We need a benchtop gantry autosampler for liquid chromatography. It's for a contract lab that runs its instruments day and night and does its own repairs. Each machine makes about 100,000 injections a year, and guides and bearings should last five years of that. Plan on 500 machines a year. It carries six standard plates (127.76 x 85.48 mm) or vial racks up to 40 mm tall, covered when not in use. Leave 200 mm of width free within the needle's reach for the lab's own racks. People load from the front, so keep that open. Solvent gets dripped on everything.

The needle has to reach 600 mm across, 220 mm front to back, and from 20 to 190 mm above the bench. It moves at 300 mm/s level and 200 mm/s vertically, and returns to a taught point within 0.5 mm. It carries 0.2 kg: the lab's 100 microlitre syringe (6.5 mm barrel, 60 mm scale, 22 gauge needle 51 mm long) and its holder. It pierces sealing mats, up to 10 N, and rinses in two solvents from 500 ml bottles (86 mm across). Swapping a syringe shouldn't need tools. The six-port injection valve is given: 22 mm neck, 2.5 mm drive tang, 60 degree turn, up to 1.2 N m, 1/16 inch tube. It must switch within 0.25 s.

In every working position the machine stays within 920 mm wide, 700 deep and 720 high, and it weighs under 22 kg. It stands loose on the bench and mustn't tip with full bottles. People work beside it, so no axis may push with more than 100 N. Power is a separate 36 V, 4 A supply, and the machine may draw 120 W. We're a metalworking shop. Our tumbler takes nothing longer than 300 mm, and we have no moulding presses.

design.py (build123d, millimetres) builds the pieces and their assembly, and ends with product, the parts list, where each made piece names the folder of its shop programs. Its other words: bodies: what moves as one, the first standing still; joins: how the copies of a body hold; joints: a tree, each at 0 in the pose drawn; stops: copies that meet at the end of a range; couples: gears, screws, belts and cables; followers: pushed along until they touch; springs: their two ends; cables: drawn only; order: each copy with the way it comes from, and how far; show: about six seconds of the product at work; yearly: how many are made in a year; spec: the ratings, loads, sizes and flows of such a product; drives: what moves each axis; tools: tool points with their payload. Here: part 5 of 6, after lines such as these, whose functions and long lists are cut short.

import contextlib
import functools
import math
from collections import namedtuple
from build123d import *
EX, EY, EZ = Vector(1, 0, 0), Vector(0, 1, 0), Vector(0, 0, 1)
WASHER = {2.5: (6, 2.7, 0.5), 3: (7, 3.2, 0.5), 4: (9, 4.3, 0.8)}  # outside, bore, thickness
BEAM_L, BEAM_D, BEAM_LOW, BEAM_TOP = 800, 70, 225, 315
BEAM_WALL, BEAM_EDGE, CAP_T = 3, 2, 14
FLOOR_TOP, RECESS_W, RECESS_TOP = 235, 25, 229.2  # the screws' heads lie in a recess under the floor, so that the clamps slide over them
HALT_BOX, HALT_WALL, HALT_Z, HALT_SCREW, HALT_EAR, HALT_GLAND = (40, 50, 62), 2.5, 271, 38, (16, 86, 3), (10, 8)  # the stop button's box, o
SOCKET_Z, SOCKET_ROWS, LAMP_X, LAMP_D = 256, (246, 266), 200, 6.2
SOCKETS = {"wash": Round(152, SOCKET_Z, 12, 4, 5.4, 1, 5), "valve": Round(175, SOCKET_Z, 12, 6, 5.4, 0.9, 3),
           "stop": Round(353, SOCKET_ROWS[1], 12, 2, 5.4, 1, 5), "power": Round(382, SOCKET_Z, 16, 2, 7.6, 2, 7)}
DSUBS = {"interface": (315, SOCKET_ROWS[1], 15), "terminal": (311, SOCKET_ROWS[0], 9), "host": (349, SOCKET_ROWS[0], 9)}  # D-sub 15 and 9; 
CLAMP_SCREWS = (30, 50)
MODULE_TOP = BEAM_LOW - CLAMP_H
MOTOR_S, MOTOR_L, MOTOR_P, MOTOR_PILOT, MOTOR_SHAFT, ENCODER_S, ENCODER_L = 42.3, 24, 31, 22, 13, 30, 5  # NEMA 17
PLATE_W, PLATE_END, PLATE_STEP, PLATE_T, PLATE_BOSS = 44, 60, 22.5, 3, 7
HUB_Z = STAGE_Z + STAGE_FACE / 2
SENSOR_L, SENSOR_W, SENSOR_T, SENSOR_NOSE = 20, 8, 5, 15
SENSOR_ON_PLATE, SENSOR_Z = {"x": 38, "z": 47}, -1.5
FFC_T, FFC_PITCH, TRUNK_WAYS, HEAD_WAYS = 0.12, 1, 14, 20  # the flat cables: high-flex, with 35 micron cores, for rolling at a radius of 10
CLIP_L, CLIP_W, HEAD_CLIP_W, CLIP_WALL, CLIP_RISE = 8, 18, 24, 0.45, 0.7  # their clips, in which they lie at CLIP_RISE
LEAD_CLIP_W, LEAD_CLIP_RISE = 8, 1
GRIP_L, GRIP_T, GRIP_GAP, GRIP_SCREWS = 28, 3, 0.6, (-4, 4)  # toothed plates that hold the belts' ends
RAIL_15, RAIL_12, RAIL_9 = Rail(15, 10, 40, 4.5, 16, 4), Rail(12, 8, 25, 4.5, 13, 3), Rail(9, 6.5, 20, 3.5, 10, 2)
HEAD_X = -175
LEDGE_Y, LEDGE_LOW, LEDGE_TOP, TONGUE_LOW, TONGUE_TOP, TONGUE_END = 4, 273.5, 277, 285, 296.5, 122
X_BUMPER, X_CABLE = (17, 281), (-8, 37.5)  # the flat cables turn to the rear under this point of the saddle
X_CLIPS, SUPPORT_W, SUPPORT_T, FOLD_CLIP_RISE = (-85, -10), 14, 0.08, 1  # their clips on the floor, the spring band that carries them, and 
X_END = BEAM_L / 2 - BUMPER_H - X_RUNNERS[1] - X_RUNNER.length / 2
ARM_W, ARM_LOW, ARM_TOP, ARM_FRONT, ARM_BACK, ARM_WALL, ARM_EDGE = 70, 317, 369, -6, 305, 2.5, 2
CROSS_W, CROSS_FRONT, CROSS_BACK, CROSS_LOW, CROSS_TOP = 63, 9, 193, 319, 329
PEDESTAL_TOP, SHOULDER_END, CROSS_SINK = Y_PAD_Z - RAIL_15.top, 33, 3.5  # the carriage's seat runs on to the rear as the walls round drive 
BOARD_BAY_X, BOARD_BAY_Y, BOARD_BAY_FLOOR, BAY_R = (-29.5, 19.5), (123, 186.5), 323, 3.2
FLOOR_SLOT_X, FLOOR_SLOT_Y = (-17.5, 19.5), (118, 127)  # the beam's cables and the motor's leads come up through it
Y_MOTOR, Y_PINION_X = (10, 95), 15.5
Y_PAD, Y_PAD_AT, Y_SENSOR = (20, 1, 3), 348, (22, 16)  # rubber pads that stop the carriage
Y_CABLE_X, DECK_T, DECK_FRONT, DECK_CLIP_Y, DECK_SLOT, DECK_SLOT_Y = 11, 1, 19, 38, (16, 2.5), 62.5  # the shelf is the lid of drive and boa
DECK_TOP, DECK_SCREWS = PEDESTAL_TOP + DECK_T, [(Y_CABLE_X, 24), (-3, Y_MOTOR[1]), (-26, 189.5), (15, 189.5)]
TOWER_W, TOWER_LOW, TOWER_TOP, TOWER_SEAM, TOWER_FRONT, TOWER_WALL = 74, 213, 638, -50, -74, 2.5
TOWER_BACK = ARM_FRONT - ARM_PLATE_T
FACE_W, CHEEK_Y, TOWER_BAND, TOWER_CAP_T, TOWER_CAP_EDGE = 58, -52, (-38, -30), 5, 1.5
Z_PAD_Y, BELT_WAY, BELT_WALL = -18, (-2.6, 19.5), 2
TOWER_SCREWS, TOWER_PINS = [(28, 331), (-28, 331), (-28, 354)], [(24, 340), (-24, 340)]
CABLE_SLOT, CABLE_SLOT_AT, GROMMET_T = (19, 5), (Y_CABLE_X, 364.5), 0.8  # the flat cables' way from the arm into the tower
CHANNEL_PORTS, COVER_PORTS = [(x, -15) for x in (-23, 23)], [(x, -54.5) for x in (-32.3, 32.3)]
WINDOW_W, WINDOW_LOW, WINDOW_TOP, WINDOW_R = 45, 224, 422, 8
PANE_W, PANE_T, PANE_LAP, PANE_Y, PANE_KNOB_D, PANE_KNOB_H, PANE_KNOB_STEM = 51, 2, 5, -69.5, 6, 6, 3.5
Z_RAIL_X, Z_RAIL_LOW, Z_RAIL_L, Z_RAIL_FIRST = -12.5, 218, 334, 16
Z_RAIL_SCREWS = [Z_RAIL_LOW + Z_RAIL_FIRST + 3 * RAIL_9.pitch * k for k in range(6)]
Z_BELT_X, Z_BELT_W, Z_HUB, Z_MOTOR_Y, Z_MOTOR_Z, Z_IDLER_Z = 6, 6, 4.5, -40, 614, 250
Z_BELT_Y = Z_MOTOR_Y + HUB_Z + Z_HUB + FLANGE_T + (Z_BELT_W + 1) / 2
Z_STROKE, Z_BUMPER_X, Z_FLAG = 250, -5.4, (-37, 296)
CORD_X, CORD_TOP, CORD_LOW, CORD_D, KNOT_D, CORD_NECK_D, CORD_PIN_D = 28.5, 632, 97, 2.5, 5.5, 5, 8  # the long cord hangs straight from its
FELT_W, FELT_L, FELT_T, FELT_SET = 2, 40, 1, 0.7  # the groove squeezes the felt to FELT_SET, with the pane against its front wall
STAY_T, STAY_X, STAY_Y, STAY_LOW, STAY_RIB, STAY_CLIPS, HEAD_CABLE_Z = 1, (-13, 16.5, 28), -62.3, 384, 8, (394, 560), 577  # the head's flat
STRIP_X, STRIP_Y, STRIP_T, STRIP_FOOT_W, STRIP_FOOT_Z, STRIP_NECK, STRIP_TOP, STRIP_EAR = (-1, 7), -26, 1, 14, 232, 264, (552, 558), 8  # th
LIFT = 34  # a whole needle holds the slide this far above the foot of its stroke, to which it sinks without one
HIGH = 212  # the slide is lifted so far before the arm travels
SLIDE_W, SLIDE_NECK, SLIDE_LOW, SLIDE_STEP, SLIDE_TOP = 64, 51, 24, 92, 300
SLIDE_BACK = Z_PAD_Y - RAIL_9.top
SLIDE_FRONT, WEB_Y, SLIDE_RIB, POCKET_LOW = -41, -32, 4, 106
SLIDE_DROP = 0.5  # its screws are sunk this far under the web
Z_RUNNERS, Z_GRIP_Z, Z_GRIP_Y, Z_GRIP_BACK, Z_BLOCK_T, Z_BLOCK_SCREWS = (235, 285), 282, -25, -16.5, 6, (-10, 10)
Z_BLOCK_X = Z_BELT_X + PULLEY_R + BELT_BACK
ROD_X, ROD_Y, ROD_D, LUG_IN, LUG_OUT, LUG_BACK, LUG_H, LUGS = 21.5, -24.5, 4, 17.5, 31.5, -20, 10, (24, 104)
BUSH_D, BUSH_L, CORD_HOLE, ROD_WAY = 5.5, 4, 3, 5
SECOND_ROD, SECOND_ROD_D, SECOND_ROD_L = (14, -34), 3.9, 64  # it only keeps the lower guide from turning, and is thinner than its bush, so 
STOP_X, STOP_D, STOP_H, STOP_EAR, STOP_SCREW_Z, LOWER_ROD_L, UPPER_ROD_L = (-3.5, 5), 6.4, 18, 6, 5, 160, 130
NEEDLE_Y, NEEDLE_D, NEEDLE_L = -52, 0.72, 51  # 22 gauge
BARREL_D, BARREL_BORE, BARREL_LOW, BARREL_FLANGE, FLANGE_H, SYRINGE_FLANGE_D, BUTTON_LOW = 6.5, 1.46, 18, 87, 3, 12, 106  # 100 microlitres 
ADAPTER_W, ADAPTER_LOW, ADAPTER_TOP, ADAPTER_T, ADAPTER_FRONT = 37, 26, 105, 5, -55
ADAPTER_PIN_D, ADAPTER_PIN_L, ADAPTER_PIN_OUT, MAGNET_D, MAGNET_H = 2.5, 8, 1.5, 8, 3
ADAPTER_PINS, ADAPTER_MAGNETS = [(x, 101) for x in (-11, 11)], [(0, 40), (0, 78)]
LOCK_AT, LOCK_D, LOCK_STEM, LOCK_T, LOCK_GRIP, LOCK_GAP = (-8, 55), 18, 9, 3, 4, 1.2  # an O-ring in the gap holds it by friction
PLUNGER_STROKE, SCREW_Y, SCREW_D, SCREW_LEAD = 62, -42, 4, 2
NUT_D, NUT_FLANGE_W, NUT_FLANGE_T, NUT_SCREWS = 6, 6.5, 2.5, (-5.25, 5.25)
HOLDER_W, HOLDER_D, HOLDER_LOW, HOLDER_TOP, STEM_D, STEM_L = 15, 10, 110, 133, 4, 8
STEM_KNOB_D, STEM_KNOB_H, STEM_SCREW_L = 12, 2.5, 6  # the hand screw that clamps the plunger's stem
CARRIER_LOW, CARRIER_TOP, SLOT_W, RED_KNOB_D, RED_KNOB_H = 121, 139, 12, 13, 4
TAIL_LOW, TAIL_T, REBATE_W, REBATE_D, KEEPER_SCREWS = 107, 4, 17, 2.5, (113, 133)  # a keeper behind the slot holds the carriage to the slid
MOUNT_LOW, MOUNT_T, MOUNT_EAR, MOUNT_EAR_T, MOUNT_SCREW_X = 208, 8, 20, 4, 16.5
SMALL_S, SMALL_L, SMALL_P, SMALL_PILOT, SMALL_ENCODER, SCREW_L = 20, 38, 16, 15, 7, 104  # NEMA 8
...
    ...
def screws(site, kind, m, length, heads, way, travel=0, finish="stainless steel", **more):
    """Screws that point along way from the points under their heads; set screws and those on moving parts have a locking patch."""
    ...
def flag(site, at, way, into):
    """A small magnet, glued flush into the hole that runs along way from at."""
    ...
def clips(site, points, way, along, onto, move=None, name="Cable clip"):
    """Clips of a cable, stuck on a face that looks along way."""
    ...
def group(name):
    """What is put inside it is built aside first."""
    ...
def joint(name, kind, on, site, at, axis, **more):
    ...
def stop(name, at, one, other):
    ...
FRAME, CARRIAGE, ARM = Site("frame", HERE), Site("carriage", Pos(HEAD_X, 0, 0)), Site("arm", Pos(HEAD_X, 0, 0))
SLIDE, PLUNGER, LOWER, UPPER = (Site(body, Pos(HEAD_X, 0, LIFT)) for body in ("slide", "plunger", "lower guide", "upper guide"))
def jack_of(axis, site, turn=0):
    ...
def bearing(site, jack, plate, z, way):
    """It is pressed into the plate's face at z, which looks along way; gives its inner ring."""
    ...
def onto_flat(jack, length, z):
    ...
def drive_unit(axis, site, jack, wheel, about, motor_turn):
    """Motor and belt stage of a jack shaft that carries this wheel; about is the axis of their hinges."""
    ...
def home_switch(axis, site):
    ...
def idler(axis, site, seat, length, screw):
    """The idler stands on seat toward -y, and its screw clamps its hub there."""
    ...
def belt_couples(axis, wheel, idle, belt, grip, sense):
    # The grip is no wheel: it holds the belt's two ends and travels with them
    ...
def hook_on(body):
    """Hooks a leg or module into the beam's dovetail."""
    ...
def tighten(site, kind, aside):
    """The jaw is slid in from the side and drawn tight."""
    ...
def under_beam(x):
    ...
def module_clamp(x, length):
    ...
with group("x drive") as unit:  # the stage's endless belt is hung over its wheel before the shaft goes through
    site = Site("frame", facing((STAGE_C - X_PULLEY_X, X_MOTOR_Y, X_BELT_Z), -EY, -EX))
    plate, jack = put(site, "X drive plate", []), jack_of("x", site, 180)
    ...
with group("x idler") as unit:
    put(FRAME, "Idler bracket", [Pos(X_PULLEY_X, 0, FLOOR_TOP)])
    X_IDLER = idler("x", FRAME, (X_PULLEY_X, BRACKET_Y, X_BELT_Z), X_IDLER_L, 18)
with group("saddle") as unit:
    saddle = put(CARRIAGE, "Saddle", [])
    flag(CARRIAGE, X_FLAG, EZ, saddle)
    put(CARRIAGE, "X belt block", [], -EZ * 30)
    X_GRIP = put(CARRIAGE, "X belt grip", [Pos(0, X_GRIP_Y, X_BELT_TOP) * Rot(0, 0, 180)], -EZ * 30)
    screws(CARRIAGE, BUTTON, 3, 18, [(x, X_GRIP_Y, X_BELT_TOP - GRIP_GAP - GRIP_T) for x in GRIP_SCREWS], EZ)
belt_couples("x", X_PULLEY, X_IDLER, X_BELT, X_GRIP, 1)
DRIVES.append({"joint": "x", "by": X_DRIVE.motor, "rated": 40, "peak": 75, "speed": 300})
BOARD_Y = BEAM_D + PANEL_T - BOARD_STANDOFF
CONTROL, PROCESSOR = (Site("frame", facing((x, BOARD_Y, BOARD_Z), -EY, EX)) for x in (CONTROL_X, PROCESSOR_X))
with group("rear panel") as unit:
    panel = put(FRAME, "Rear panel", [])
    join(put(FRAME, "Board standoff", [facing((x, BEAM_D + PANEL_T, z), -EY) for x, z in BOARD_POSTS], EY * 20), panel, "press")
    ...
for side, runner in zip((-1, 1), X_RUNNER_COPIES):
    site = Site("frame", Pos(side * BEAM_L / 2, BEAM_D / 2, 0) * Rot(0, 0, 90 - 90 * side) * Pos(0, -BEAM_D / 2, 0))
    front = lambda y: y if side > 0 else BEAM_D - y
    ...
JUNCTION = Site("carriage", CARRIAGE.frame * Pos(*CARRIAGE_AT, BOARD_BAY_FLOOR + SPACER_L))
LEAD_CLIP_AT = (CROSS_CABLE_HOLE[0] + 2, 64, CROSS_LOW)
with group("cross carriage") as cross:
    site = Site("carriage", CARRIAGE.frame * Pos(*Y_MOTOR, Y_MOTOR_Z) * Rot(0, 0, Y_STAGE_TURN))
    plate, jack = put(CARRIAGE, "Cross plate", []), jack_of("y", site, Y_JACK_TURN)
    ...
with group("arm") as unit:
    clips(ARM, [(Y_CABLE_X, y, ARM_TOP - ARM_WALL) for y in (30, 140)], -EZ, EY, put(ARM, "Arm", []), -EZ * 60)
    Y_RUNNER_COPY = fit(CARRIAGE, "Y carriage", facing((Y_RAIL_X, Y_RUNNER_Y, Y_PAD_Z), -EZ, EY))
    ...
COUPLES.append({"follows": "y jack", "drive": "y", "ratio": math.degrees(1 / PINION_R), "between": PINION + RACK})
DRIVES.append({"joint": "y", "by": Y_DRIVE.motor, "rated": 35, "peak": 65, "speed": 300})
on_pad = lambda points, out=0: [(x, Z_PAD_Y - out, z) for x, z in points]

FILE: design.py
TOWER = Site("arm", ARM.frame * facing((TOWER_AT[0], Z_PAD_Y - SPACER_L, TOWER_AT[1]), -EY, EX))
with group("z drive") as unit:  # the belt is cut to length and clamped on the bench, and goes in with its drive and idler
    site = Site("arm", ARM.frame * facing((Z_BELT_X, Z_MOTOR_Y, Z_MOTOR_Z), EY, -EZ))
    plate, jack = put(site, "Drive plate", []), jack_of("z", site)
    inner = bearing(site, jack, plate, -PLATE_BOSS, -EZ)
    shaft = put(jack, "Jack shaft", [], -EZ * 50)  # a sleeve backs the inner ring through the empty seat
    inner += bearing(site, jack, plate, PLATE_T, EZ)  # the ram bears on both its rings, and the anvil on the plate and the shaft's head
    join(inner, shaft, "press")
    Z_DRIVE = drive_unit("z", site, jack, put(jack, "Stage wheel", [], EZ * 40), EY, -90)
    Z_PULLEY = put(jack, "Z pulley", [], EZ * 30)
    onto_flat(jack, 5, HUB_Z + Z_HUB / 2)
    home_switch("z", site)
    Z_IDLER = idler("z", ARM, (Z_BELT_X, Z_IDLER_Y, Z_IDLER_Z), Z_IDLER_L, 16)
    put(ARM, washer(3), [facing((Z_BELT_X, Z_IDLER_Y, Z_IDLER_Z), EY)], EY * 30)
    Z_BELT = put(ARM, "Z belt", [facing((Z_BELT_X, Z_BELT_Y, Z_JACK_Z), EY, -EZ)], in_place="wound")
    put(SLIDE, "Z belt block", [], EX * 20)
    Z_GRIP = put(SLIDE, "Z belt grip", [facing((Z_BLOCK_X, Z_GRIP_Y, Z_GRIP_Z), EX, EZ)], -EX * 2, -EY * 30)
    screws(SLIDE, BUTTON, 3, 10, [(Z_BLOCK_X + Z_BLOCK_T, Z_GRIP_Y, Z_GRIP_Z + z) for z in GRIP_SCREWS], -EX)
with group("tower") as tower:
    channel = put(ARM, "Tower channel", [])
    Z_RUNNER_COPIES = fit(SLIDE, "Z carriage", *[facing((Z_RAIL_X, Z_PAD_Y, z), -EY, EZ) for z in Z_RUNNERS])
    step(ARM, fit(ARM, "Z rail", facing((Z_RAIL_X, Z_PAD_Y, Z_RAIL_Z), -EY, EZ)) + Z_RUNNER_COPIES, -EY * 50)
    screws(ARM, CAP, 3, 8, on_pad([(Z_RAIL_X, z) for z in Z_RAIL_SCREWS], RAIL_9.h - RAIL_9.sink), EY, 50)
    stop_pins = put(ARM, dowel(3, 12), [facing((x, TOWER_BACK, z), -EY) for x, z in Z_BUMPERS], -EY * 50)
    Z_STOPS = put(ARM, "Stop sleeve", [facing(p, -EY) for p in on_pad(Z_BUMPERS)], -EY * 50)
    join(stop_pins, channel, "press")
    join(Z_STOPS, stop_pins, "press")
    put(ARM, "Cord pin", [facing((CORD_X, Z_PAD_Y, CORD_TOP), -EY)], -EY * 50)
    put(ARM, "Board spacer", [facing(p, -EY) for p in on_pad(TOWER_BOARD_SCREWS)], -EY * 50)
    put(TOWER, "Tower board", [], EZ * 50)
    screws(TOWER, BUTTON, 2.5, 8, [(x, y, BOARD_T) for x, y in TOWER_HOLES], -EZ, 50)
    put(ARM, "Drive spacer", [facing(p, -EY) for p in on_pad([at for at in Z_DRIVE_SCREWS if at != STRIP_SCREW])], -EY * 50)
    put(ARM, "Rear spacer", [facing(*on_pad([STRIP_SCREW]), -EY)], -EY * 50)
    step(ARM, unit, -EY * 60)
    with group("cable guide") as strip:
        sheet = put(ARM, "Cable guide", [])
        join(put(ARM, "Guide standoff", [facing((Z_BELT_X, STRIP_Y, STRIP_FOOT_Z), EY)], -EY * 30), sheet, "press")
    step(ARM, strip, -EY * 2, -EZ * 15, -EY * 50)
    put(ARM, "Front spacer", [facing(*on_pad([STRIP_SCREW], Z_PAD_Y - STRIP_Y), -EY)], -EX * 10, -EY * 50)
    screws(ARM, BUTTON, 3, 8, [(Z_BELT_X, TOWER_BACK, STRIP_FOOT_Z)], -EY)
    screws(ARM, CAP, 3, 35, [(x, Z_MOTOR_Y - PLATE_BOSS, z) for x, z in Z_DRIVE_SCREWS if (x, z) not in STAY_SCREWS], EY, 70)
    with group("cable stay") as stay:
        clips(ARM, [(HEAD_CABLE_X, STAY_Y + STAY_T, z) for z in STAY_CLIPS], EY, EZ, put(ARM, "Cable stay", []), name="Head cable clip")
    step(ARM, stay, -EY * 40)
    screws(ARM, CAP, 3, 35, [(x, Z_MOTOR_Y - PLATE_BOSS - STAY_T, z) for x, z in STAY_SCREWS], EY, 70)
    put(ARM, washer(3), [facing((Z_BELT_X, TOWER_BACK, Z_IDLER_Z), EY)], EY * 30)
    put(ARM, "Lock nut", [facing((Z_BELT_X, TOWER_BACK + WASHER[3][2], Z_IDLER_Z), EY)], EY * 30)
step(ARM, tower, -EY * 40)
screws(ARM, SUNK, 4, 12, on_pad(TOWER_SCREWS), EY, 70)
join(put(ARM, "Cable grommet", [facing((CABLE_SLOT_AT[0], ARM_FRONT, CABLE_SLOT_AT[1]), -EY, EX)], -EY * (GROMMET_L + 0.5), EZ * 300), channel, "press")
for at, runner, bumper in zip((-LIFT, Z_STROKE - LIFT), Z_RUNNER_COPIES, Z_STOPS):
    stop("z", at, runner, bumper)

# ---- Slide

on_web = lambda points, out=0: [(x, WEB_Y - out, z) for x, z in points]
with group("slide") as slide_unit:
    SLIDE_COPY = put(SLIDE, "Slide", [])
    flag(SLIDE, (SLIDE_W / 2, *Z_FLAG), -EX, SLIDE_COPY)
    for z, way in ((LUGS[0], -EZ), (STOP_LOW - BUSH_L, EZ)):
        join(put(SLIDE, "Rod bush", [Pos(*at, z) for at in (LOWER_ROD, UPPER_ROD)], way * 30), SLIDE_COPY, "press")
    join(put(SLIDE, "Rod bush", [Pos(*SECOND_ROD, SLIDE_LOW)], -EZ * 30), SLIDE_COPY, "press")
    SLIDE_MAGNETS = put(SLIDE, magnet(MAGNET_D, MAGNET_H), [facing((x, SLIDE_FRONT, z), EY) for x, z in ADAPTER_MAGNETS], -EY * 20)
    join(SLIDE_MAGNETS, SLIDE_COPY, "glue")
    put(SLIDE, "Depth sensor", [Pos(SLIDE_W / 2 - SLIDE_RIB, GAUGE_Y, 0)], -EX * 7, -EY * 30)
    screws(SLIDE, CAP, 2.5, 6, [(SLIDE_W / 2 - GAUGE_SINK, GAUGE_Y, z) for z in GAUGE_SCREWS], -EX)
    with group("guide sensor") as sensor:
        put(SLIDE, "Sensor housing", [])
        put(SLIDE, "Guide sensor", [Pos(HALL_AT[0], WEB_Y, HALL_AT[1])], EY * 20)
    step(SLIDE, sensor, -EY * 40)
    screws(SLIDE, CAP, 2.5, 10, [(x, HOUSING_STEP, z) for x, z in HOUSING_SCREWS], EY, 40)
step(SLIDE, slide_unit, -EY * 70)
screws(SLIDE, SUNK, 3, 6, on_web(SLIDE_SCREWS, -SLIDE_DROP), EY, 40)
screws(SLIDE, SUNK, 3, 10, on_web(Z_BLOCK_AT), EY, 40)
joint("z", "slide", "arm", SLIDE, (Z_RAIL_X, SLIDE_BACK, sum(Z_RUNNERS) / 2), EZ, range=[-LIFT, Z_STROKE - LIFT])
belt_couples("z", Z_PULLEY, Z_IDLER, Z_BELT, Z_GRIP, -1)
DRIVES.append({"joint": "z", "by": Z_DRIVE.motor, "rated": 40, "peak": 75, "speed": 200})

# ---- Plunger drive, head board, shield and syringe

LEAD_SCREW = Site("lead screw", SLIDE.frame)
HEAD = Site("slide", SLIDE.frame * facing((HEAD_AT[0], WEB_Y - SPACER_L, HEAD_AT[1]), -EY, EX))
with group("plunger drive") as unit:
    face = facing((0, SCREW_Y, MOUNT_LOW + MOUNT_T), -EZ, EX)
    PLUNGER_DRIVE = fit(SLIDE, "Plunger motor", face) + fit(LEAD_SCREW, "Lead screw", face)
    LEAD_NUT = fit(PLUNGER, "Lead nut", Pos(0, SCREW_Y, CARRIER_LOW))
    step(SLIDE, PLUNGER_DRIVE + LEAD_NUT + fit(SLIDE, "Plunger encoder", face))
    put(SLIDE, "Motor mount", [], -EZ * 120)
    screws(SLIDE, CAP, 2, 10, [(x, SCREW_Y + y, MOUNT_LOW) for x, y in SMALL_HOLES], EZ, 120)
    CARRIER = put(PLUNGER, "Plunger carriage", [], -EZ * 50)
    screws(PLUNGER, CAP, 2, 20, [(x, SCREW_Y, CARRIER_LOW) for x in NUT_SCREWS], EZ, 40)
step(SLIDE, unit, -EY * 50)
screws(SLIDE, CAP, 3, 8, on_web(MOUNT_SCREWS, MOUNT_EAR_T), EY, 40)
put(PLUNGER, "Carriage keeper", [], EY * 20)
screws(PLUNGER, SUNK, 3, 8, [(0, KEEPER_Y + KEEPER_T, z) for z in KEEPER_SCREWS], -EY)
put(SLIDE, "Board spacer", [facing(p, -EY) for p in on_web(HEAD_SCREWS)], -EY * 40)
head_board = put(HEAD, "Head board", [], EZ * 40)
screws(HEAD, BUTTON, 2.5, 8, [(x, y, BOARD_T) for x, y in HEAD_HOLES], -EZ, 40)
clips(SLIDE, on_web([(HEAD_CABLE_X, HEAD_CLIP_Z)], SPACER_L + BOARD_T), -EY, EZ, head_board, name="Head cable clip")
put(SLIDE, "Shield standoff", [facing(p, -EY) for p in on_web(SHIELD_POSTS)], -EY * 50)
put(SLIDE, "Shield", [], -EY * 50)
screws(SLIDE, BUTTON, 3, 6, [(x, SHIELD_Y - SHIELD_T, z) for x, z in SHIELD_POSTS], EY)
joint("plunger", "slide", "slide", PLUNGER, (0, SCREW_Y, CARRIER_LOW), EZ, range=[0, PLUNGER_STROKE])
joint("lead screw", "hinge", "slide", LEAD_SCREW, (0, SCREW_Y, MOUNT_LOW), EZ)
COUPLES.append({"follows": "lead screw", "drive": "plunger", "ratio": -360 / SCREW_LEAD, "between": PLUNGER_DRIVE[1:] + LEAD_NUT, "unit": True})
DRIVES.append({"joint": "plunger", "by": PLUNGER_DRIVE, "rated": 20, "peak": 35, "speed": 25})
for at in (0, PLUNGER_STROKE):
    stop("plunger", at, *CARRIER, *SLIDE_COPY)

LOCK = Site("barrel lock", SLIDE.frame * facing((LOCK_AT[0], SLIDE_FRONT - ADAPTER_T, LOCK_AT[1]), -EY, EX))
with group("syringe") as unit:
    adapter = put(SLIDE, "Syringe adapter", [])
    magnets = put(SLIDE, magnet(MAGNET_D, MAGNET_H), [facing((x, SLIDE_FRONT, z), -EY) for x, z in ADAPTER_MAGNETS], EY * 20)
    join(magnets, adapter, "glue")
    join(put(SLIDE, dowel(ADAPTER_PIN_D, ADAPTER_PIN_L), [facing((x, SLIDE_FRONT + ADAPTER_PIN_OUT, z), -EY) for x, z in ADAPTER_PINS], EY * 20), adapter, "press")
    on_axis = Pos(0, NEEDLE_Y, 0)
    step(SLIDE, [copy for site, names in ((SLIDE, ("Syringe barrel", "Syringe needle", "Syringe flange")), (PLUNGER, ("Syringe plunger", "Plunger button")))
                 for name in names for copy in fit(site, name, on_axis)], -EY * 30)
    friction = put(Site("slide", LOCK.frame), "Friction ring", [Pos(0, 0, LOCK_GAP / 2)], EZ * 30)
    lock = put(LOCK, "Barrel lock", [], EZ * 30)
    screws(Site("slide", LOCK.frame), CAP, 3, 16, [(0, 0, LOCK_REACH + LOCK_T - 0.25)], -EZ)
    put(PLUNGER, "Plunger holder", [], EZ * 30)
    put(PLUNGER, "Stem screw", [facing((STEM_D / 2 + STEM_SCREW_L, NEEDLE_Y, HOLDER_SCREW_Z), EX)], EX * 30)
step(SLIDE, unit, -EY * 50)
join(magnets, SLIDE_MAGNETS, "magnet")
put(PLUNGER, "Holder screw", [Pos(0, NEEDLE_Y, CARRIER_TOP)], EZ * 15, -EY * 40)
joint("barrel lock", "hinge", "slide", LOCK, (0, 0, 0), EY, holds_by=friction + lock)

# ---- Needle guides, threaded onto the needle from below

GUIDE_STOPS = []
for site, name, rod_name, low, rod_low, x in ((UPPER, "Upper guide", "Upper rod", UPPER_LOW, UPPER_LOW, ROD_X), (LOWER, "Lower guide", "Lower rod", GUIDE_LOW, GUIDE_LOW + GUIDE_NOSE, -ROD_X)):
    with group(name.lower()) as hanger:
        guide = put(site, name, [Pos(0, 0, low)])
        join(put(site, rod_name, [Pos(x, ROD_Y, rod_low)], EZ * 30), guide, "press")
        if site is LOWER:  # its magnet catches a drawer's button with some 7 N, and lets go when the slide lifts it off sideways
            join(put(site, "Second rod", [Pos(*SECOND_ROD, rod_low)], EZ * 30), guide, "press")
            join(put(site, magnet(CATCH_D, MAGNET_H), [facing((x, CATCH_Y, low + CATCH_Z), -EY)], EY * 20), guide, "glue")
    step(site, hanger, -EZ * 170)
    clamped = Site(site.body, site.frame * Pos(x, ROD_Y, STOP_LOW) * Rot(0, 0, 0 if x > 0 else 180))
    with group(f"{name.lower()} stop") as stop_unit:
        GUIDE_STOPS += put(clamped, "Guide stop", [])
        flag(clamped, (0, 0, STOP_H), -EZ, GUIDE_STOPS[-1:])
    step(site, stop_unit, EZ * STOP_H, EY * 30)
    screws(clamped, SET, 2.5, 3, [(ROD_D / 2 + 3, 0, STOP_SCREW_Z)], -EX)
SLIDE_CORD = put(ARM, "Slide cord", [Pos(CORD_X, ROD_Y, CORD_LOW + LIFT)], in_place="tied")
GUIDE_CORD = put(SLIDE, "Guide cord", [Pos(-CORD_X, ROD_Y, LUGS[0])], in_place="tied")
joint("lower guide", "slide", "slide", LOWER, (-ROD_X, ROD_Y, LUGS[0]), EZ, range=[0, GUIDE_STROKE])
joint("upper guide", "slide", "slide", UPPER, (ROD_X, ROD_Y, LUGS[0]), EZ, range=[0, UPPER_STROKE])
for name, copy in zip(("upper guide", "lower guide"), GUIDE_STOPS):
    stop(name, 0, copy, *SLIDE_COPY)
stop("upper guide", UPPER_STROKE, "Upper guide-1", *SLIDE_COPY)
stop("lower guide", GUIDE_STROKE, "Lower guide-1", "Upper guide-1")

# ---- Tower cover

WINDOW, WINDOW_STROKE = Site("window", ARM.frame), WINDOW_TOP - WINDOW_LOW - PANE_KNOB_D
with group("cover") as unit:
    cover = put(ARM, "Tower cover", [])
    with group("pane") as felted:
        pane = put(WINDOW, "Window", [])
        felts = put(WINDOW, "Window felt", [Pos(s * (PANE_W - FELT_W) / 2, PANE_Y, WINDOW_TOP) for s in (-1, 1)], EY * 10)
        join(felts, pane, "glue")
    step(WINDOW, felted, -EZ * 230)
    knob = put(WINDOW, "Window knob", [facing((0, PANE_Y - PANE_T, PANE_KNOB_Z), EY)], -EY * 20)
    join(knob, pane, "glue")
step(ARM, unit, EZ * 440)
put(ARM, "Tower cap", [Pos(0, 0, TOWER_TOP)], EZ * 20)
screws(ARM, SUNK, 3, 10, [(x, y, TOWER_TOP + TOWER_CAP_T) for x, y in CHANNEL_PORTS + COVER_PORTS], -EZ)
joint("window", "slide", "arm", WINDOW, (0, PANE_Y, PANE_KNOB_Z), EZ, range=[0, WINDOW_STROKE], holds_by=felts[:1] + cover)
for at in (0, WINDOW_STROKE):
    stop("window", at, *knob, *cover)

# ---- Drawer stack

STACK_MIDDLE = STACK_FRONT + STACK_L / 2
with group("stack") as stack:
    for level in range(3):
        low, name = STACK_LOW + level * SECTION_H, f"drawer {level + 1}"
        site, drawer = Site("frame", Pos(STACK_X, STACK_MIDDLE, low) * Rot(0, 0, 180 * (level % 2))), Site(name, Pos(STACK_X, STACK_FRONT, low))
        with group(f"section {level + 1}") as unit:
            section = put(site, "Stack section", [])
            middle = Site("frame", Pos(STACK_X, STACK_MIDDLE, low))
            stop_pin = put(middle, dowel(STACK_PIN_D, STACK_PIN_H), [Pos(*STACK_PIN, 0)], -EZ * 20)
            join(stop_pin, section, "press")
            join(put(middle, "Drawer magnet", [Pos(*OPEN_MAGNET, 0)], -EZ * 20), section, "glue")  # with a pole toward the rear
        step(site, unit, *[EZ * 30] * bool(level))
        if level:
            screws(site, BUTTON, 4, 8, [(s * HANGER_X, y, SECTION_WALL) for s in (-1, 1) for y in STACK_BORES], -EZ, 80)
        with group(f"tray {level + 1}") as unit:
            tray = put(drawer, "Tray", [])
            join(put(drawer, "Locating stud", [Pos(x, y, TRAY_LOW) for x, y in STUDS], -EZ * 20), tray, "press")  # self-clinching: the sheet flows into a groove under the flush head
            join(put(drawer, clinch_nut(3), [facing((s * BUTTON_X, TRAY_T, BUTTON_Z), EY) for s in (-1, 1)], EY * 10), tray, "press")
            striker = put(drawer, "Drawer striker", [Pos(0, STRIKER_Y, TRAY_LOW - STRIKER[2])], -EZ * 20)
            screws(drawer, CAP, 3, 4, [(x, STRIKER_Y, TRAY_LOW + TRAY_T) for x in STRIKER_SCREWS], -EZ)
            for s, roller in ((-1, "Guide roller"), (1, "Roller")):  # the tray's weight seats the grooved pair on their ridges, beside the catch button; the plain pair floats
                across = lambda x: [(s * (TRAY_W / 2 + x), y, ROLLER_Z) for y in ROLLER_Y]
                join(put(drawer, clinch_nut(3), [facing(p, -s * EX) for p in across(-TRAY_T)], -s * EX * 10), tray, "press")
                for piece, x in ((washer(3), 0), (roller, WASHER[3][2]), ("Roller screw", WASHER[3][2] + ROLLER_W)):
                    put(drawer, piece, [facing(p, s * EX) for p in across(x)], s * EX * 20)
            rests = put(drawer, "Plate rest", [Pos(s * (TRAY_W / 2 - 2 * TRAY_T - REST[0] / 2), TRAY_STUDS[1], TRAY_LOW + TRAY_T) for s in (-1, 1)], EZ * 30)
            join(rests, tray, "glue")
            plates = put(drawer, "Microplate", [Pos(0, y, TRAY_LOW + TRAY_T + REST[1]) for y in PLATES_Y], EZ * 30)
            for rest in rests:
                join(plates, [rest], "rests")
        step(drawer, unit, EY * 330)
        front = put(drawer, "Drawer front", [], -EY * 20)
        for s, button in ((-1, "Catch button"), (1, "Teach button")):
            put(drawer, button, [facing((s * BUTTON_X, -FRONT_T, BUTTON_Z), -EY)], -EY * 20)
        screws(drawer, SUNK, 3, 8, [(s * BUTTON_X, -FRONT_T - BUTTON_T, BUTTON_Z) for s in (-1, 1)], EY, finish="zinc steel")  # plain steel, for the magnet
        joint(name, "slide", "frame", drawer, (0, 0, ROLLER_Z), -EY, range=[0, DRAWER_STROKE])
        stop(name, 0, *front, *section)
        stop(name, DRAWER_STROKE, *striker, *stop_pin)
    site = Site("frame", Pos(STACK_X, STACK_FRONT + STACK_L, STACK_LOW))
    with group("stack back") as unit:
        back = put(site, "Stack back", [])
        catches = [facing((TRAY_W / 2 + 3.3, 0, k * SECTION_H + ROLLER_Z), -EY) for k in range(3)]
        join(put(site, magnet(CATCH_D, MAGNET_H), catches, -EY * 20), back, "glue")  # each holds its drawer shut by a rear roller, with some 2 N
    step(site, unit, EY * 30)
    screws(site, BUTTON, 3, 8, [(x, BACK_T, z) for x, z in BACK_SCREWS], -EY)
    put(FRAME, "Stack spacer", [Pos(STACK_X + s * HANGER_X, 0, MODULE_TOP - SPACER_T) for s in (-1, 1)], EZ * 30)
    for s in (-1, 1):
        module_clamp(STACK_X + s * HANGER_X, 30)
hook_on(stack)
for s in (-1, 1):
    tighten(under_beam(STACK_X + s * HANGER_X), "Module", EX * 30)

# ---- Valve module

CASE = Site("frame", Pos(VALVE_X, 0, VALVE_Z))
ROTOR = Site("valve rotor", CASE.frame * facing((0, 0, 0), -EY, EX) * Rot(0, 0, -VALVE_TURN / 2))
on_case = lambda points, y: [(x, y, z) for x, z in points]
with group("valve module") as unit:
    wall = put(CASE, "Valve motor wall", [Pos(0, WALL_YS[0], 0)])
    VALVE_PINS = put(CASE, dowel(STOP_PIN_D, 16), [facing(p, -EY) for p in on_case(VALVE_STOPS, WALL_Y + 6)], -EY * 30)
    join(VALVE_PINS, wall, "press")
    VALVE_DRIVE = fit(CASE, "Valve motor", facing((0, WALL_Y + WALL_T, 0), -EY, EX)) + fit(ROTOR, "Valve motor shaft", Pos(0, 0, -WALL_Y - WALL_T))
    step(CASE, VALVE_DRIVE, EY * 40)
    screws(CASE, CAP, 3, 12, on_case(GEAR_SCREWS, WALL_Y), EY, 35)
    coupling = put(ROTOR, "Valve coupling", [Pos(0, 0, -COUPLING_Y)], EZ * 30)
    screws(ROTOR, SET, 5, 6, [(0, GEAR_SHAFT / 2 - GEAR_FLAT - 6, COUPLING_PIN - COUPLING_Y)], EY, 45)
    VALVE_FINGER = put(ROTOR, dowel(STOP_PIN_D, 16), [facing((0, GEAR_SHAFT / 2 + 0.1, COUPLING_PIN - COUPLING_Y), EY)], EY * 60)
    join(VALVE_FINGER, coupling, "press")
    put(CASE, "Valve lid", [], EZ * 20)
    with group("valve face") as front:
        face = put(CASE, "Valve face", [])
        join(put(CASE, "Tube rod", [facing((s * CASE_ROD_X, CASE_FRONT + CASE_FACE_T, CASE_ROD_Z), -EY) for s in (-1, 1)], -EY * 30), face, "press")
    step(CASE, front, -EY * 30)
    rear_wall = put(CASE, "Valve rear wall", [Pos(0, WALL_YS[1], 0)], EY * 30)
    screws(CASE, SUNK, 4, 12, [(x, y, CASE_TOP) for x, y in LID_SCREWS], -EZ)
    join(put(CASE, "Cord grip", [facing((GLAND_AT[0], CASE_BACK, GLAND_AT[1]), EY)], EY * 25), rear_wall, "press")
    put(CASE, "Valve cover", [], -EZ * 90)
    for s in (-1, 1):
        screws(CASE, BUTTON, 3, 6, [(s * CASE_W / 2, y, z) for y in WALL_YS for z in SKIN_SCREWS], -s * EX)
    collar = put(CASE, "Valve collar", [Pos(0, CASE_FRONT, 0)], -EY * 20)
    screws(CASE, CAP, 3, 12, on_case(COLLAR_SCREWS, CASE_FRONT - COLLAR_T + 3.5), EY)
    screws(CASE, BUTTON, 3, 6, on_case([CASE_SCREW], CASE_FRONT), EY)  # blanks a spare thread
    valve = fit(CASE, "Valve body", facing((0, 0, 0), -EY, EX))
    step(CASE, valve + fit(ROTOR, "Valve rotor"), -EY * 40)
    screws(CASE, CAP, 3, 20, [(COLLAR_SEAT, CASE_FRONT - COLLAR_T / 2, -COLLAR_R)], -EX, 60)
    join(collar, valve, "clamp")
    PORTS = [Site("frame", CASE.frame * facing((x * PORT_FLOOR, PORT_Y, z * PORT_FLOOR), (x, 0, z))) for x, z in (polar(1, a) for a in PORT_ANGLES)]
    put(PORTS[0], "Needle seal", [], EZ * 50)
    put(PORTS[0], "Port guide", [Pos(0, 0, FERRULE_TOP)], EZ * 50)
    for port in PORTS[1:]:
        step(FRAME, fit(port, "Tube nut"), Vector(heading(port, EZ)) * (PORT_DEPTH - PILOT_L), -EY * 50)
    module_clamp(VALVE_X, 25)
hook_on(unit)
tighten(under_beam(VALVE_X), "Module", -EX * 60)
joint("valve", "hinge", "frame", ROTOR, (0, 0, 0), -EY, range=[0, VALVE_TURN])
DRIVES.append({"joint": "valve", "by": VALVE_DRIVE, "rated": 1.5, "peak": 2.3, "speed": 500})
for at, copy in zip((0, VALVE_TURN), VALVE_PINS):
    stop("valve", at, *VALVE_FINGER, copy)

# ---- Wash station

WASH = Site("frame", Pos(WASH_X, 0, 0))
SOLENOIDS = [Site("frame", WASH.frame * Pos(0, y, STRAP_LOW)) for y in WASH_Y]
with group("wash block") as unit:
    wash_block = put(WASH, "Wash block", [])
    join(put(WASH, "Channel plug", [facing((0, BAR_FRONT, CHANNEL_Z), -EY)], EY * 20), wash_block, "weld")
    rings = put(WASH, "Sleeve ring", [Pos(0, y, WASH_CUP_FLOOR - O_RING_SEAT[1] + O_RING / 2) for y in WASH_Y], EZ * 30)
    join(rings, wash_block, "press")
    put(WASH, "Drain gasket", [Pos(0, WASTE_Y, BLOCK_LOW - GASKET_T)], -EZ * 20)
    put(WASH, "Drain barb", [facing((0, WASTE_Y, BLOCK_LOW - GASKET_SET), -EZ)], -EZ * 40)
with group("wash head") as wash_head:
    strap = put(WASH, "Wash strap", [])
    join(put(WASH, clinch_nut(4), [facing((0, THUMB_Y[0], BAR_LOW - STRAP_T), -EZ)], -EZ * 40), strap, "press")
    for site in SOLENOIDS:
        step(site, fit(site, "Solenoid head") + fit(site, "Solenoid coil") + fit(site, "Solenoid inlet", facing(INLET_AT, INLET_WAY)), -EZ * 50)
    screws(WASH, BUTTON, 2.5, 5, [(x, y, STRAP_LOW + STRAP_T) for x, y in SOLENOID_SCREWS], -EZ, 45)
    put(WASH, "Wash spacer", [Pos(0, THUMB_Y[1], STRAP_LOW + STRAP_T)], EZ * 40)
    screws(WASH, BUTTON, 4, 8, [(0, THUMB_Y[1], STRAP_LOW)], EZ, 55)
    step(WASH, unit, EZ * 60)
    join(put(WASH, "Wash sleeve", [Pos(0, y, SLEEVE_LOW) for y in WASH_Y], EZ * 70), rings, "press")  # pushed in by hand, and drawn out for cleaning
    put(WASH, thumb_screw(40), [Pos(0, THUMB_Y[1], BLOCK_TOP)], EZ * 55)
with group("wash station") as unit:
    bar = put(WASH, "Wash bar", [])
    join(put(WASH, "Wash pin", [facing(Vector(p) + EY * WASH_PIN_IN, -EY) for p in WASH_PINS], -EY * 30), bar, "press")
    put(WASH, "P-clip", [facing((WASH_CLIP[0] - P_CLIP_NYLON_HX, WASH_CLIP[1], BAR_LOW), -EZ, EX)], -EZ * 20)
    put(WASH, washer(4), [facing((*WASH_CLIP, BAR_LOW - P_CLIP_H), -EZ)], -EZ * 20)
    screws(WASH, BUTTON, 4, 8, [(*WASH_CLIP, BAR_LOW - P_CLIP_H - WASHER[4][2])], EZ)
    put(WASH, "Wash post", [], EZ * 20)
    screws(WASH, SUNK, 4, 20, [(0, y, BAR_LOW) for y in CLAMP_SCREWS], EZ)
    module_clamp(WASH_X, 25)
    step(WASH, wash_head, -EY * 50)
    put(WASH, thumb_screw(14), [Pos(0, THUMB_Y[0], BAR_TOP)], EZ * 30)
    shelf = put(WASH, "Bottle shelf", [Pos(0, 0, BAR_TOP)], EZ * 20)
    screws(WASH, BUTTON, 4, 10, [(x, y, BAR_TOP + SHELF_T) for x, y in SHELF_SCREWS], -EZ)
    put(WASH, "Shelf standoff", [Pos(x, y, BAR_TOP + SHELF_T) for x, y in SHELF_POSTS], EZ * 20)
    screws(WASH, BUTTON, 4, 10, [(x, y, BAR_TOP) for x, y in SHELF_POSTS], EZ)
    put(WASH, "Bottle ring", [Pos(0, 0, BAR_TOP + SHELF_T + SHELF_POST)], EZ * 20)
    screws(WASH, BUTTON, 4, 10, [(x, y, BAR_TOP + 2 * SHELF_T + SHELF_POST) for x, y in SHELF_POSTS], -EZ)
    for y in BOTTLE_Y:
        site = Site("frame", WASH.frame * Pos(BOTTLE_X, y, BAR_TOP + SHELF_T))
        with group(f"bottle at {y}") as filled:
            bottle, ports = fit(site, "Bottle"), [Pos(*at, BOTTLE_H) for at in CAP_PORTS]
            step(site, bottle + fit(site, "Bottle cap") + fit(site, "Cap plug", *ports[1:]) + fit(site, "Cap vent", ports[0]))
            put(site, "Stopcock", [facing((-OUTLET_END, 0, OUTLET_Z), -EX, EZ)], -EX * 30)
            put(site, "Outlet nut", [facing((-OUTLET_END - COCK_L, 0, OUTLET_Z), -EX)], -EX * 20)
        step(site, filled, EZ * 120)
        join(bottle, shelf, "rests")
hook_on(unit)
tighten(under_beam(WASH_X), "Module", -EX * 30)


# ======== Cables and tubes

CABLES = []
LEAD, RIBBON, PTFE, STEEL = "black rubber", "#9a9ca0 plastic", "#e4e6e8 plastic", "stainless steel"


def on(site, *points, bend=5):
    """Corners of a cable on this body; a bend begins so many diameters before its corner."""
    return [(site.body, Vector(point(site, p)), bend) for p in points]


def lay(d, finish, corners):
    """Straight from corner to corner, and bent round each."""
    ways = [(b - a).normalized() for (_, a, _), (_, b, _) in zip(corners, corners[1:])]
    runs = [(b - a).length for (_, a, _), (_, b, _) in zip(corners, corners[1:])]
    stations = [(*corners[0][:2], ways[0])]
    for k, (body, at, bend) in enumerate(corners[1:-1]):
        room = [runs[j] / (1 if j in (0, len(runs) - 1) else 2) - min(0.05, d / 10) for j in (k, k + 1)]
        back = min(bend * d, *room)
        stations += [(body, at - ways[k] * back, ways[k]), (body, at + ways[k + 1] * back, ways[k + 1])]
    stations.append((*corners[-1][:2], ways[-1]))
    enter(d, finish, [s for s, before in zip(stations, [None] + stations) if not before or (s[1] - before[1]).length > min(0.2, d / 3) or s[0] != before[0]])


def hang(d, finish, points):
    """In one smooth curve through the points."""
    ends = [points[0], *points, points[-1]]
    enter(d, finish, [(body, at, ((at - a).normalized() if at != a else Vector()) + ((b - at).normalized() if at != b else Vector())) for (_, a, _), (body, at, _), (_, b, _) in zip(ends, points, ends[2:])])


def enter(d, finish, stations):
    CABLES.append({"d": d, "finish": finish, "through": [[body, [round(c, 2) for c in at], [round(c, 3) + 0 for c in way.normalized()]] for body, at, way in stations]})


PLUG_H, WIRE_H, ZIF_Z, ZIF_MOUTH, ZIF_OVER = 7, 14, BOARD_T + 0.9, 2.5, 1.5


def from_plug(site, plugs, name, height=WIRE_H, shift=0):
    x, y = plugs[name]
    return on(site, (x + shift, y, PLUG_H), (x + shift, y, height))


control = functools.partial(from_plug, CONTROL, CONTROL_PLUGS)
processor = functools.partial(from_plug, PROCESSOR, PROCESSOR_PLUGS)
junction = functools.partial(from_plug, JUNCTION, CARRIAGE_PLUGS)
tower_plug = functools.partial(from_plug, TOWER, TOWER_PLUGS)
head = functools.partial(from_plug, HEAD, HEAD_PLUGS)
WIRE_Y = BOARD_Y - WIRE_H
MOTOR_SOCKET, ENCODER_SIDE = (-MOTOR_S / 2 - 4, 0, 3 - MOTOR_L), (-ENCODER_S / 2, 0, -MOTOR_L - ENCODER_L / 2)


def into(site, at, way, straight=8):
    return on(site, Vector(at) - way * straight, at)


lay(2, LEAD, control("x motor", 16) + into(X_DRIVE.site, MOTOR_SOCKET, EX, 12))
lay(1.5, LEAD, control("x encoder") + on(FRAME, (-309, WIRE_Y, 245)) + into(X_DRIVE.site, Vector(ENCODER_SIDE) + EY * 11, EX, 13))
lay(1.5, LEAD, control("x home", 26) + on(FRAME, (-290, 37.5, 280.5), (-355, 37.5, 280.5))
    + into(X_DRIVE.site, (SENSOR_ON_PLATE["x"] + SENSOR_NOSE - SENSOR_L, -PLATE_W / 2 - 2, SENSOR_Z), EX))
lay(1.5, RIBBON, control("link") + on(CONTROL, *[(x, CONTROL_SIZE[1] / 2 - 1, WIRE_H) for x in (90, 125)]) + processor("link")[::-1])  # past the relay
for name, socket in SOCKETS.items():
    y, z = WIRE_Y + 2 * (name == "wash"), BOARD_Z + CONTROL_PLUGS[name][1]
    lay(1.5, LEAD, control(name, BOARD_Y - y) + on(FRAME, (socket.x - 20, y, z), (socket.x, y, socket.z), (socket.x, BEAM_D - SOCKET_BACK, socket.z)))
for name, (x, level, *_), rise in (("terminal", DSUBS["terminal"], -3), ("host", DSUBS["host"], 3), ("interface", DSUBS["interface"], 9), ("lamp", (LAMP_X, SOCKET_Z), 6)):
    for shift in (-1, 1):
        start, y, z = PROCESSOR_X + PROCESSOR_PLUGS[name][0], WIRE_Y - 1.6, BOARD_Z + PROCESSOR_PLUGS[name][1] + rise + 0.7 * shift
        lay(1.2, RIBBON, processor(name, BOARD_Y - y, shift) + on(FRAME, (start + 10, y, z), (x - 20, y, z), (x + shift, y, level), (x + shift, BEAM_D - SOCKET_BACK, level)))


def ribbon(ways, across, corners, finish=RIBBON, cores=3):
    """A flat cable along its middle line, which is first wide along across; where it turns toward its own width it is folded."""
    runs, spreads = [(b - a).normalized() for (_, a, _), (_, b, _) in zip(corners, corners[1:])], [across]
    for before, after in zip(runs, runs[1:]):
        fold = round(across.dot(after))
        spreads.append(across + before * fold)
        across = before * fold if fold else across
    for k in range(cores):
        aside = (k / (cores - 1) - 0.5) * (ways - 1) * FFC_PITCH
        lay(FFC_T, finish, [(body, at + spread * aside, bend) for (body, at, bend), spread in zip(corners, [*spreads, across])])


def from_zif(site, plugs, name, way, over=0):
    """Out of a socket's mouth, and perhaps over the next socket."""
    mouth = Vector(*plugs[name], ZIF_Z) + way * ZIF_MOUTH
    return on(site, mouth) + on(site, mouth + way, mouth + way * 4 + EZ * over) * bool(over)


# High-flex flat cables of 1 mm pitch, 0.7 A a core, join the boards. Their bare ends thread through the slots and lock in ZIF sockets; where they don't roll they are clipped or taped.
# They roll at radii of 24 (X), 10.6 (Y) and 11.7 (Z); nothing slides on the shelf, the arm's roof or the stay. The motors' cable lies between the others, and has a screen on its ground cores.
ROLL, X_LOOP, Y_LOOP, Z_LOOP = 300, (X_END + HEAD_X) / 2 + 27, 178, 442
for k, name in enumerate(("y", "motors", "signals")):
    (x, y), layer, over = X_CABLE, (1 - k) * FFC_T, (ZIF_OVER + (k - 1) * FFC_T) * bool(k)
    start, low, high = CONTROL_X + CONTROL_PLUGS[name][0], FLOOR_TOP + CLIP_RISE + layer, TONGUE_LOW - CLIP_RISE - layer
    way = from_zif(CONTROL, CONTROL_PLUGS, name, -EY) + on(FRAME, (start, BOARD_Y - ZIF_Z, low), (start, y, low)) + on(FRAME, (X_LOOP - layer, y, low), (X_LOOP - layer, y, high), bend=ROLL)
    end, socket = TONGUE_END + 2 + layer, from_zif(JUNCTION, CARRIAGE_PLUGS, name, -EY, over)
    ribbon(TRUNK_WAYS, EX, way + on(CARRIAGE, (x, y, high)) + on(CARRIAGE, (x, end, high), (x, end, socket[-1][1].Z), bend=15) + socket[::-1])
# The beam's three are bought as a self-supporting set: inside their loop lies a band of spring-hard stainless 301, cambered to the loop's radius with its hollow side inward.
layer = (3 * FFC_T + SUPPORT_T) / 2
low, high = FLOOR_TOP + CLIP_RISE + layer, TONGUE_LOW - CLIP_RISE - layer
for y in span(SUPPORT_W, X_CABLE[1]):
    loop = on(FRAME, (X_LOOP - layer, y, low), (X_LOOP - layer, y, high), bend=2 * ROLL)
    lay(SUPPORT_T, STEEL, on(FRAME, (X_CLIPS[0] - CLIP_L / 2, y, low)) + loop + on(CARRIAGE, (X_CABLE[0], y, high)))
for k, name in enumerate(("motors", "signals")):  # forward under the shelf, up through its slot to its clip, and back along it to the loop
    x, layer, top, roof = Y_CABLE_X, k * FFC_T, DECK_TOP + CLIP_RISE, ARM_TOP - ARM_WALL
    under, feed, run, fold = PEDESTAL_TOP - 1 + layer, top - 1.5 * FFC_T + layer, top + 1.5 * FFC_T - layer, DECK_CLIP_Y - CLIP_L + layer
    low, high, clipped = DECK_TOP + 1.6 * FFC_T - layer, roof - 1.6 * FFC_T + layer, roof - CLIP_RISE + layer
    slot, wall, over = CABLE_SLOT_AT[1] + layer, TOWER_BACK - BELT_WALL - 0.5 + layer, ZIF_OVER * (1 - k)
    way = from_zif(JUNCTION, CARRIAGE_PLUGS, f"arm {name}", EX, ZIF_OVER + FFC_T - layer)
    _, y, z = way[-1][1]
    way += on(CARRIAGE, (x, y, z), (x, y - 16, z), (x, y - 24, under), (x, DECK_SLOT_Y + 1, under), (x, DECK_SLOT_Y - 1, feed), (x, fold, feed), (x, fold, run), (x, DECK_SLOT_Y, run), (x, DECK_SLOT_Y + 10, low))
    way += on(ARM, (x, Y_LOOP + layer, low), (x, Y_LOOP + layer, high), bend=ROLL) + on(ARM, (x, 150, high), (x, 146, clipped), (x, 10, clipped), (x, 0, slot), (x, wall, slot), (x, wall, 579), (x, Z_PAD_Y - SPACER_L - ZIF_Z - over, 588))
    ribbon(TRUNK_WAYS, EY, way + from_zif(TOWER, TOWER_PLUGS, name, -EY, over)[::-1])
x, side, on_stay, on_board = HEAD_CABLE_X, -27.5, STAY_Y + STAY_T + CLIP_RISE, WEB_Y - SPACER_L - BOARD_T - CLIP_RISE  # down the stay to its lower clip, back up to the loop, and down to the head board
feed, run, fold = on_stay - FFC_T, on_stay + FFC_T, STAY_CLIPS[0] - CLIP_L
way = from_zif(TOWER, TOWER_PLUGS, "head", -EX) + on(ARM, (side, Z_PAD_Y - SPACER_L - ZIF_Z, HEAD_CABLE_Z), (side, feed, HEAD_CABLE_Z), (x, feed, HEAD_CABLE_Z), (x, feed, fold), (x, run, fold))
way += on(ARM, (x, run, Z_LOOP), (x, on_board, Z_LOOP), bend=ROLL) + on(SLIDE, (x, on_board, HEAD_CLIP_Z - CLIP_L / 2))
ribbon(HEAD_WAYS, EZ, way + from_zif(HEAD, HEAD_PLUGS, "flat", EY), "#3a3a3e plastic", HEAD_WAYS)

# Short leads with plugs run from these boards to motors, encoders and switches.
SLOT_Y, OVER_BOARD = FLOOR_SLOT_Y[1] - 2, BOARD_BAY_FLOOR + SPACER_L + 12
for name, socket, x in (("motor", Vector(MOTOR_SOCKET), Y_MOTOR[0] - 4), ("encoder", Vector(ENCODER_SIDE), Y_MOTOR[0] + 2)):
    end = Vector(x, Y_MOTOR[1] - socket.X, Y_MOTOR_Z + socket.Z)
    lay(1.5, LEAD, junction(name, 12) + on(CARRIAGE, (x, SLOT_Y, OVER_BOARD), (x, SLOT_Y, end.Z), end, bend=3))
    end = Vector(Z_BELT_X + socket.X, Z_MOTOR_Y + socket.Z, Z_MOTOR_Z + 7 * (name == "encoder"))
    lay(1.2, LEAD, tower_plug(name, 20) + on(ARM, (-25 if name == "motor" else -21, end.Y, end.Z), end))
(x, y), under, up, beside = CROSS_CABLE_HOLE, CROSS_LOW - LEAD_CLIP_RISE, CROSS_TOP + SENSOR_T / 2, Y_MOTOR[0] + MOTOR_S / 2 + 1
lay(1, LEAD, junction("home", 12) + on(CARRIAGE, (16, SLOT_Y, OVER_BOARD), (16, SLOT_Y, 314), (beside, 120, 314), (beside, 76, 314), (LEAD_CLIP_AT[0], 71, under), (LEAD_CLIP_AT[0], y + 10, under),
                                       (x, y, under), (x, y, up), (x, Y_SENSOR[1] + SENSOR_L - SENSOR_NOSE, up)))
x, y, z = Z_BELT_X + (PLATE_W + SENSOR_T) / 2, Z_MOTOR_Y + SENSOR_Z, Z_MOTOR_Z - SENSOR_ON_PLATE["z"] + SENSOR_L - SENSOR_NOSE
lay(1, LEAD, tower_plug("home", 12) + on(ARM, (x, -33, 617), (x, y, 596), (x, y, z)))

MOTOR_TOP = MOUNT_LOW + MOUNT_T + SMALL_L
lay(1, LEAD, head("motor", 13) + on(SLIDE, (-19, -48, 262), (-19, SCREW_Y, MOTOR_TOP - 3), (-SMALL_S / 2 - 4, SCREW_Y, MOTOR_TOP - 3)))
lay(1, LEAD, head("encoder", 13) + on(SLIDE, (14, -48, 263)) + into(SLIDE, (SMALL_S / 2, SCREW_Y - 2, MOTOR_TOP + SMALL_ENCODER / 2), -EX, 5))
for shift in (-0.9, 0, 0.9):
    x = sum(HOUSING_X) / 2 + shift
    lay(0.8, LEAD, head("guide", 11, shift) + on(SLIDE, (x - 4, -46, 284), (x - 4, -46, 182), (x, WEB_Y - 2, 172), (x, WEB_Y - 2, HALL_AT[1] + HALL_S[1] / 2)))
lay(1, LEAD, head("needle", 12) + on(SLIDE, (18, -47, 261), (18, -47, 192)) + into(SLIDE, (SLIDE_W / 2 - SLIDE_RIB - GAUGE_T / 2, GAUGE_Y, GAUGE_SCREWS[1] + 5), -EZ, 10))

# The modules' cables hang from the rear panel.
from_socket = lambda name: on(FRAME, *[(SOCKETS[name].x, BEAM_D + PLUG_L[SOCKETS[name].d] + y, SOCKETS[name].z) for y in (0, 6)])
SPLICE, EYE = (WASH_X - 18, -62, 108), Vector(WASH_X + WASH_CLIP[0] - P_CLIP_NYLON_HX, WASH_CLIP[1], BAR_LOW - P_CLIP_NYLON_T - P_CLIP_NYLON_D / 2)
hang(4, LEAD, from_socket("wash") + on(FRAME, (130, 131, 236), (101, 130, 181), (101, 130, 134), (114, 130, 94), (139, 130, 69), (170, 128, 64), (198, 112, 80), (200, 70, 106), EYE + EY * 20, EYE + EY * 6, EYE - EY * 6, SPLICE))
for site in SOLENOIDS:
    y = site.frame.position.Y
    hang(1.5, LEAD, on(FRAME, SPLICE, (WASH_X - 18, -80, 104), (WASH_X - 17, y + 12, 86), (WASH_X - 16, y + 7, 64)) + on(site, (*polar(SOLENOID_D / 2, 155), -SOLENOID_HEAD - 8)))
GLAND = Vector(VALVE_X + GLAND_AT[0], CASE_BACK, VALVE_Z + GLAND_AT[1])
hang(4, LEAD, from_socket("valve") + on(FRAME, (152, 136, 238), (118, 146, 190), (146, 148, 158), (172, 148, 136), (200, 148, 106), (270, 148, 106), (308, 150, 140), GLAND + Vector(0, 34, -8),
                                         GLAND + EY * 10, GLAND - EY * 12, GLAND + Vector(-2, -30, -4), (VALVE_X + 12.8, 62, VALVE_Z + 12.8)))
hang(5, LEAD, from_socket("power") + on(FRAME, (381, 145, 228), (378, 152, 120), (388, 152, 25), (430, 143, 2.5), (455, 128, 2.5), (500, 117, 2.5)))
HALT_END = Vector(BEAM_L / 2 + CAP_T + HALT_BOX[0] / 2, (BEAM_D + HALT_BOX[1]) / 2 + HALT_GLAND[1], HALT_Z)  # round the power plug, and under the carriage's cover
hang(4, LEAD, from_socket("stop") + on(FRAME, (358, 128, 266), (382, 140, 268), (412, 134, 270), (432, 108, 271), HALT_END + EY * 12, HALT_END))

# Solvent runs from the bottles to the solenoid valves by its own weight.
for bottle_y, site, droop in zip(BOTTLE_Y[::-1], SOLENOIDS, (((124, 200, 150), (104, 110, 145), (89, 50, 105), (89, -20, 71), (108, -70, 57), (143, -95, 60)),
                                                             ((130, 133, 121), (114, 60, 95), (105, -20, 73), (118, -80, 64), (148, -125, 72)))):
    outlet, inlet = Vector(BOTTLE_X - OUTLET_END - COCK_L - FLANGELESS_L, bottle_y, BAR_TOP + SHELF_T + OUTLET_Z), INLET_AT + INLET_WAY * INLET_L
    hang(1.6, PTFE, on(WASH, outlet, outlet - EX * 6) + on(FRAME, *droop) + on(site, inlet + INLET_WAY * 5, inlet))

# The sample loop of 20 microlitres joins ports 3 and 6. The lines to waste (2, bore 0.9), column (4) and pump (5) hang coiled until the chromatograph is joined.
from_port = lambda k: on(PORTS[k], (0, 0, FITTING_L), (0, 0, FITTING_L + 5))


def coil(middle, radius, angles, y):
    return on(CASE, *[(middle[0] + polar(radius, a)[0], y[0] + (y[1] - y[0]) * k / (len(angles) - 1), middle[1] + polar(radius, a)[1]) for k, a in enumerate(angles)])


SAMPLE_LOOP = [(-27 + 5.5 * k / 6 + polar(7, 60 * k)[0] * 0.5, PORT_Y + polar(11, 60 * k)[0], -31 - 2.2 * k / 6 + polar(11, 60 * k)[1]) for k in range(3, 30)]
hang(1.6, STEEL, from_port(2) + on(CASE, (-32, PORT_Y - 8, -21), *SAMPLE_LOOP, (12, PORT_Y + 6, -55), (34, PORT_Y, -38), (44, PORT_Y, -5), (39, PORT_Y, 15)) + from_port(5)[::-1])
hang(1.6, PTFE, from_port(1) + on(CASE, (-40, -56, 10)) + coil((0, -12), 44.6, range(200, 920, 40), (-36, -26)))
hang(1.6, STEEL, from_port(4) + on(CASE, (40, -56, -25)) + coil((11, 0), 48, range(-10, 300, 40), (-24, -22)))
hang(1.6, STEEL, from_port(3) + on(CASE, (3, PORT_Y, -46), (12, PORT_Y - 4, -55), (21, PORT_Y - 6, -47), (14, PORT_Y - 8, -38)))


# ======== One cycle: open the top drawer, draw from a well, inject, switch the valve

TO_BUTTON, TO_WELL, TO_VALVE = STACK_X - BUTTON_X + ROD_X - HEAD_X, STACK_X + WELL_PITCH / 2 - HEAD_X, VALVE_X - HEAD_X
TOP_DRAWER, AT_BUTTON, DIP = STACK_LOW + 2 * SECTION_H, STACK_FRONT - FRONT_T - BUTTON_T - CATCH_Y, 11
PLATE_TOP, PORT_TOP = TOP_DRAWER + TRAY_LOW + TRAY_T + REST[1] + MICROPLATE[2], VALVE_Z + PORT_FLOOR + FERRULE_TOP + FUNNEL_H
PORT_DIP = FERRULE_TOP + FUNNEL_H + (BARREL_LOW - NEEDLE_L - GUIDE_LOW) - 0.2  # the needle passes its seal and stops 0.2 above the port's floor
OVER_WELL = STACK_FRONT + PLATES_Y[0] + WELL_PITCH / 2 - DRAWER_STROKE - NEEDLE_Y
SHOW = [{"move": move, "seconds": seconds} for move, seconds in (
    ({"z": TOP_DRAWER + BUTTON_Z - CATCH_Z, "y": -20}, 0.6), ({"x": TO_BUTTON}, 0.4), ({"y": AT_BUTTON}, 0.2),
    ({"y": AT_BUTTON - DRAWER_STROKE, "drawer 3": DRAWER_STROKE}, 0.8), ({"z": HIGH}, 0.3), ({"x": TO_WELL, "y": OVER_WELL}, 0.4),
    ({"z": PLATE_TOP}, 0.25), ({"z": PLATE_TOP - DIP, "lower guide": DIP}, 0.2), ({"plunger": 55}, 0.6), ({"z": PLATE_TOP, "lower guide": 0}, 0.2), ({"z": HIGH}, 0.25),
    ({"x": TO_VALVE, "y": PORT_Y - NEEDLE_Y}, 1), ({"z": PORT_TOP}, 0.2), ({"z": PORT_TOP - PORT_DIP, "lower guide": PORT_DIP}, 0.2),
    ({"plunger": 0}, 0.6), ({"valve": VALVE_TURN}, 0.2), ({"z": PORT_TOP, "lower guide": 0}, 0.2), ({"z": HIGH}, 0.2))]
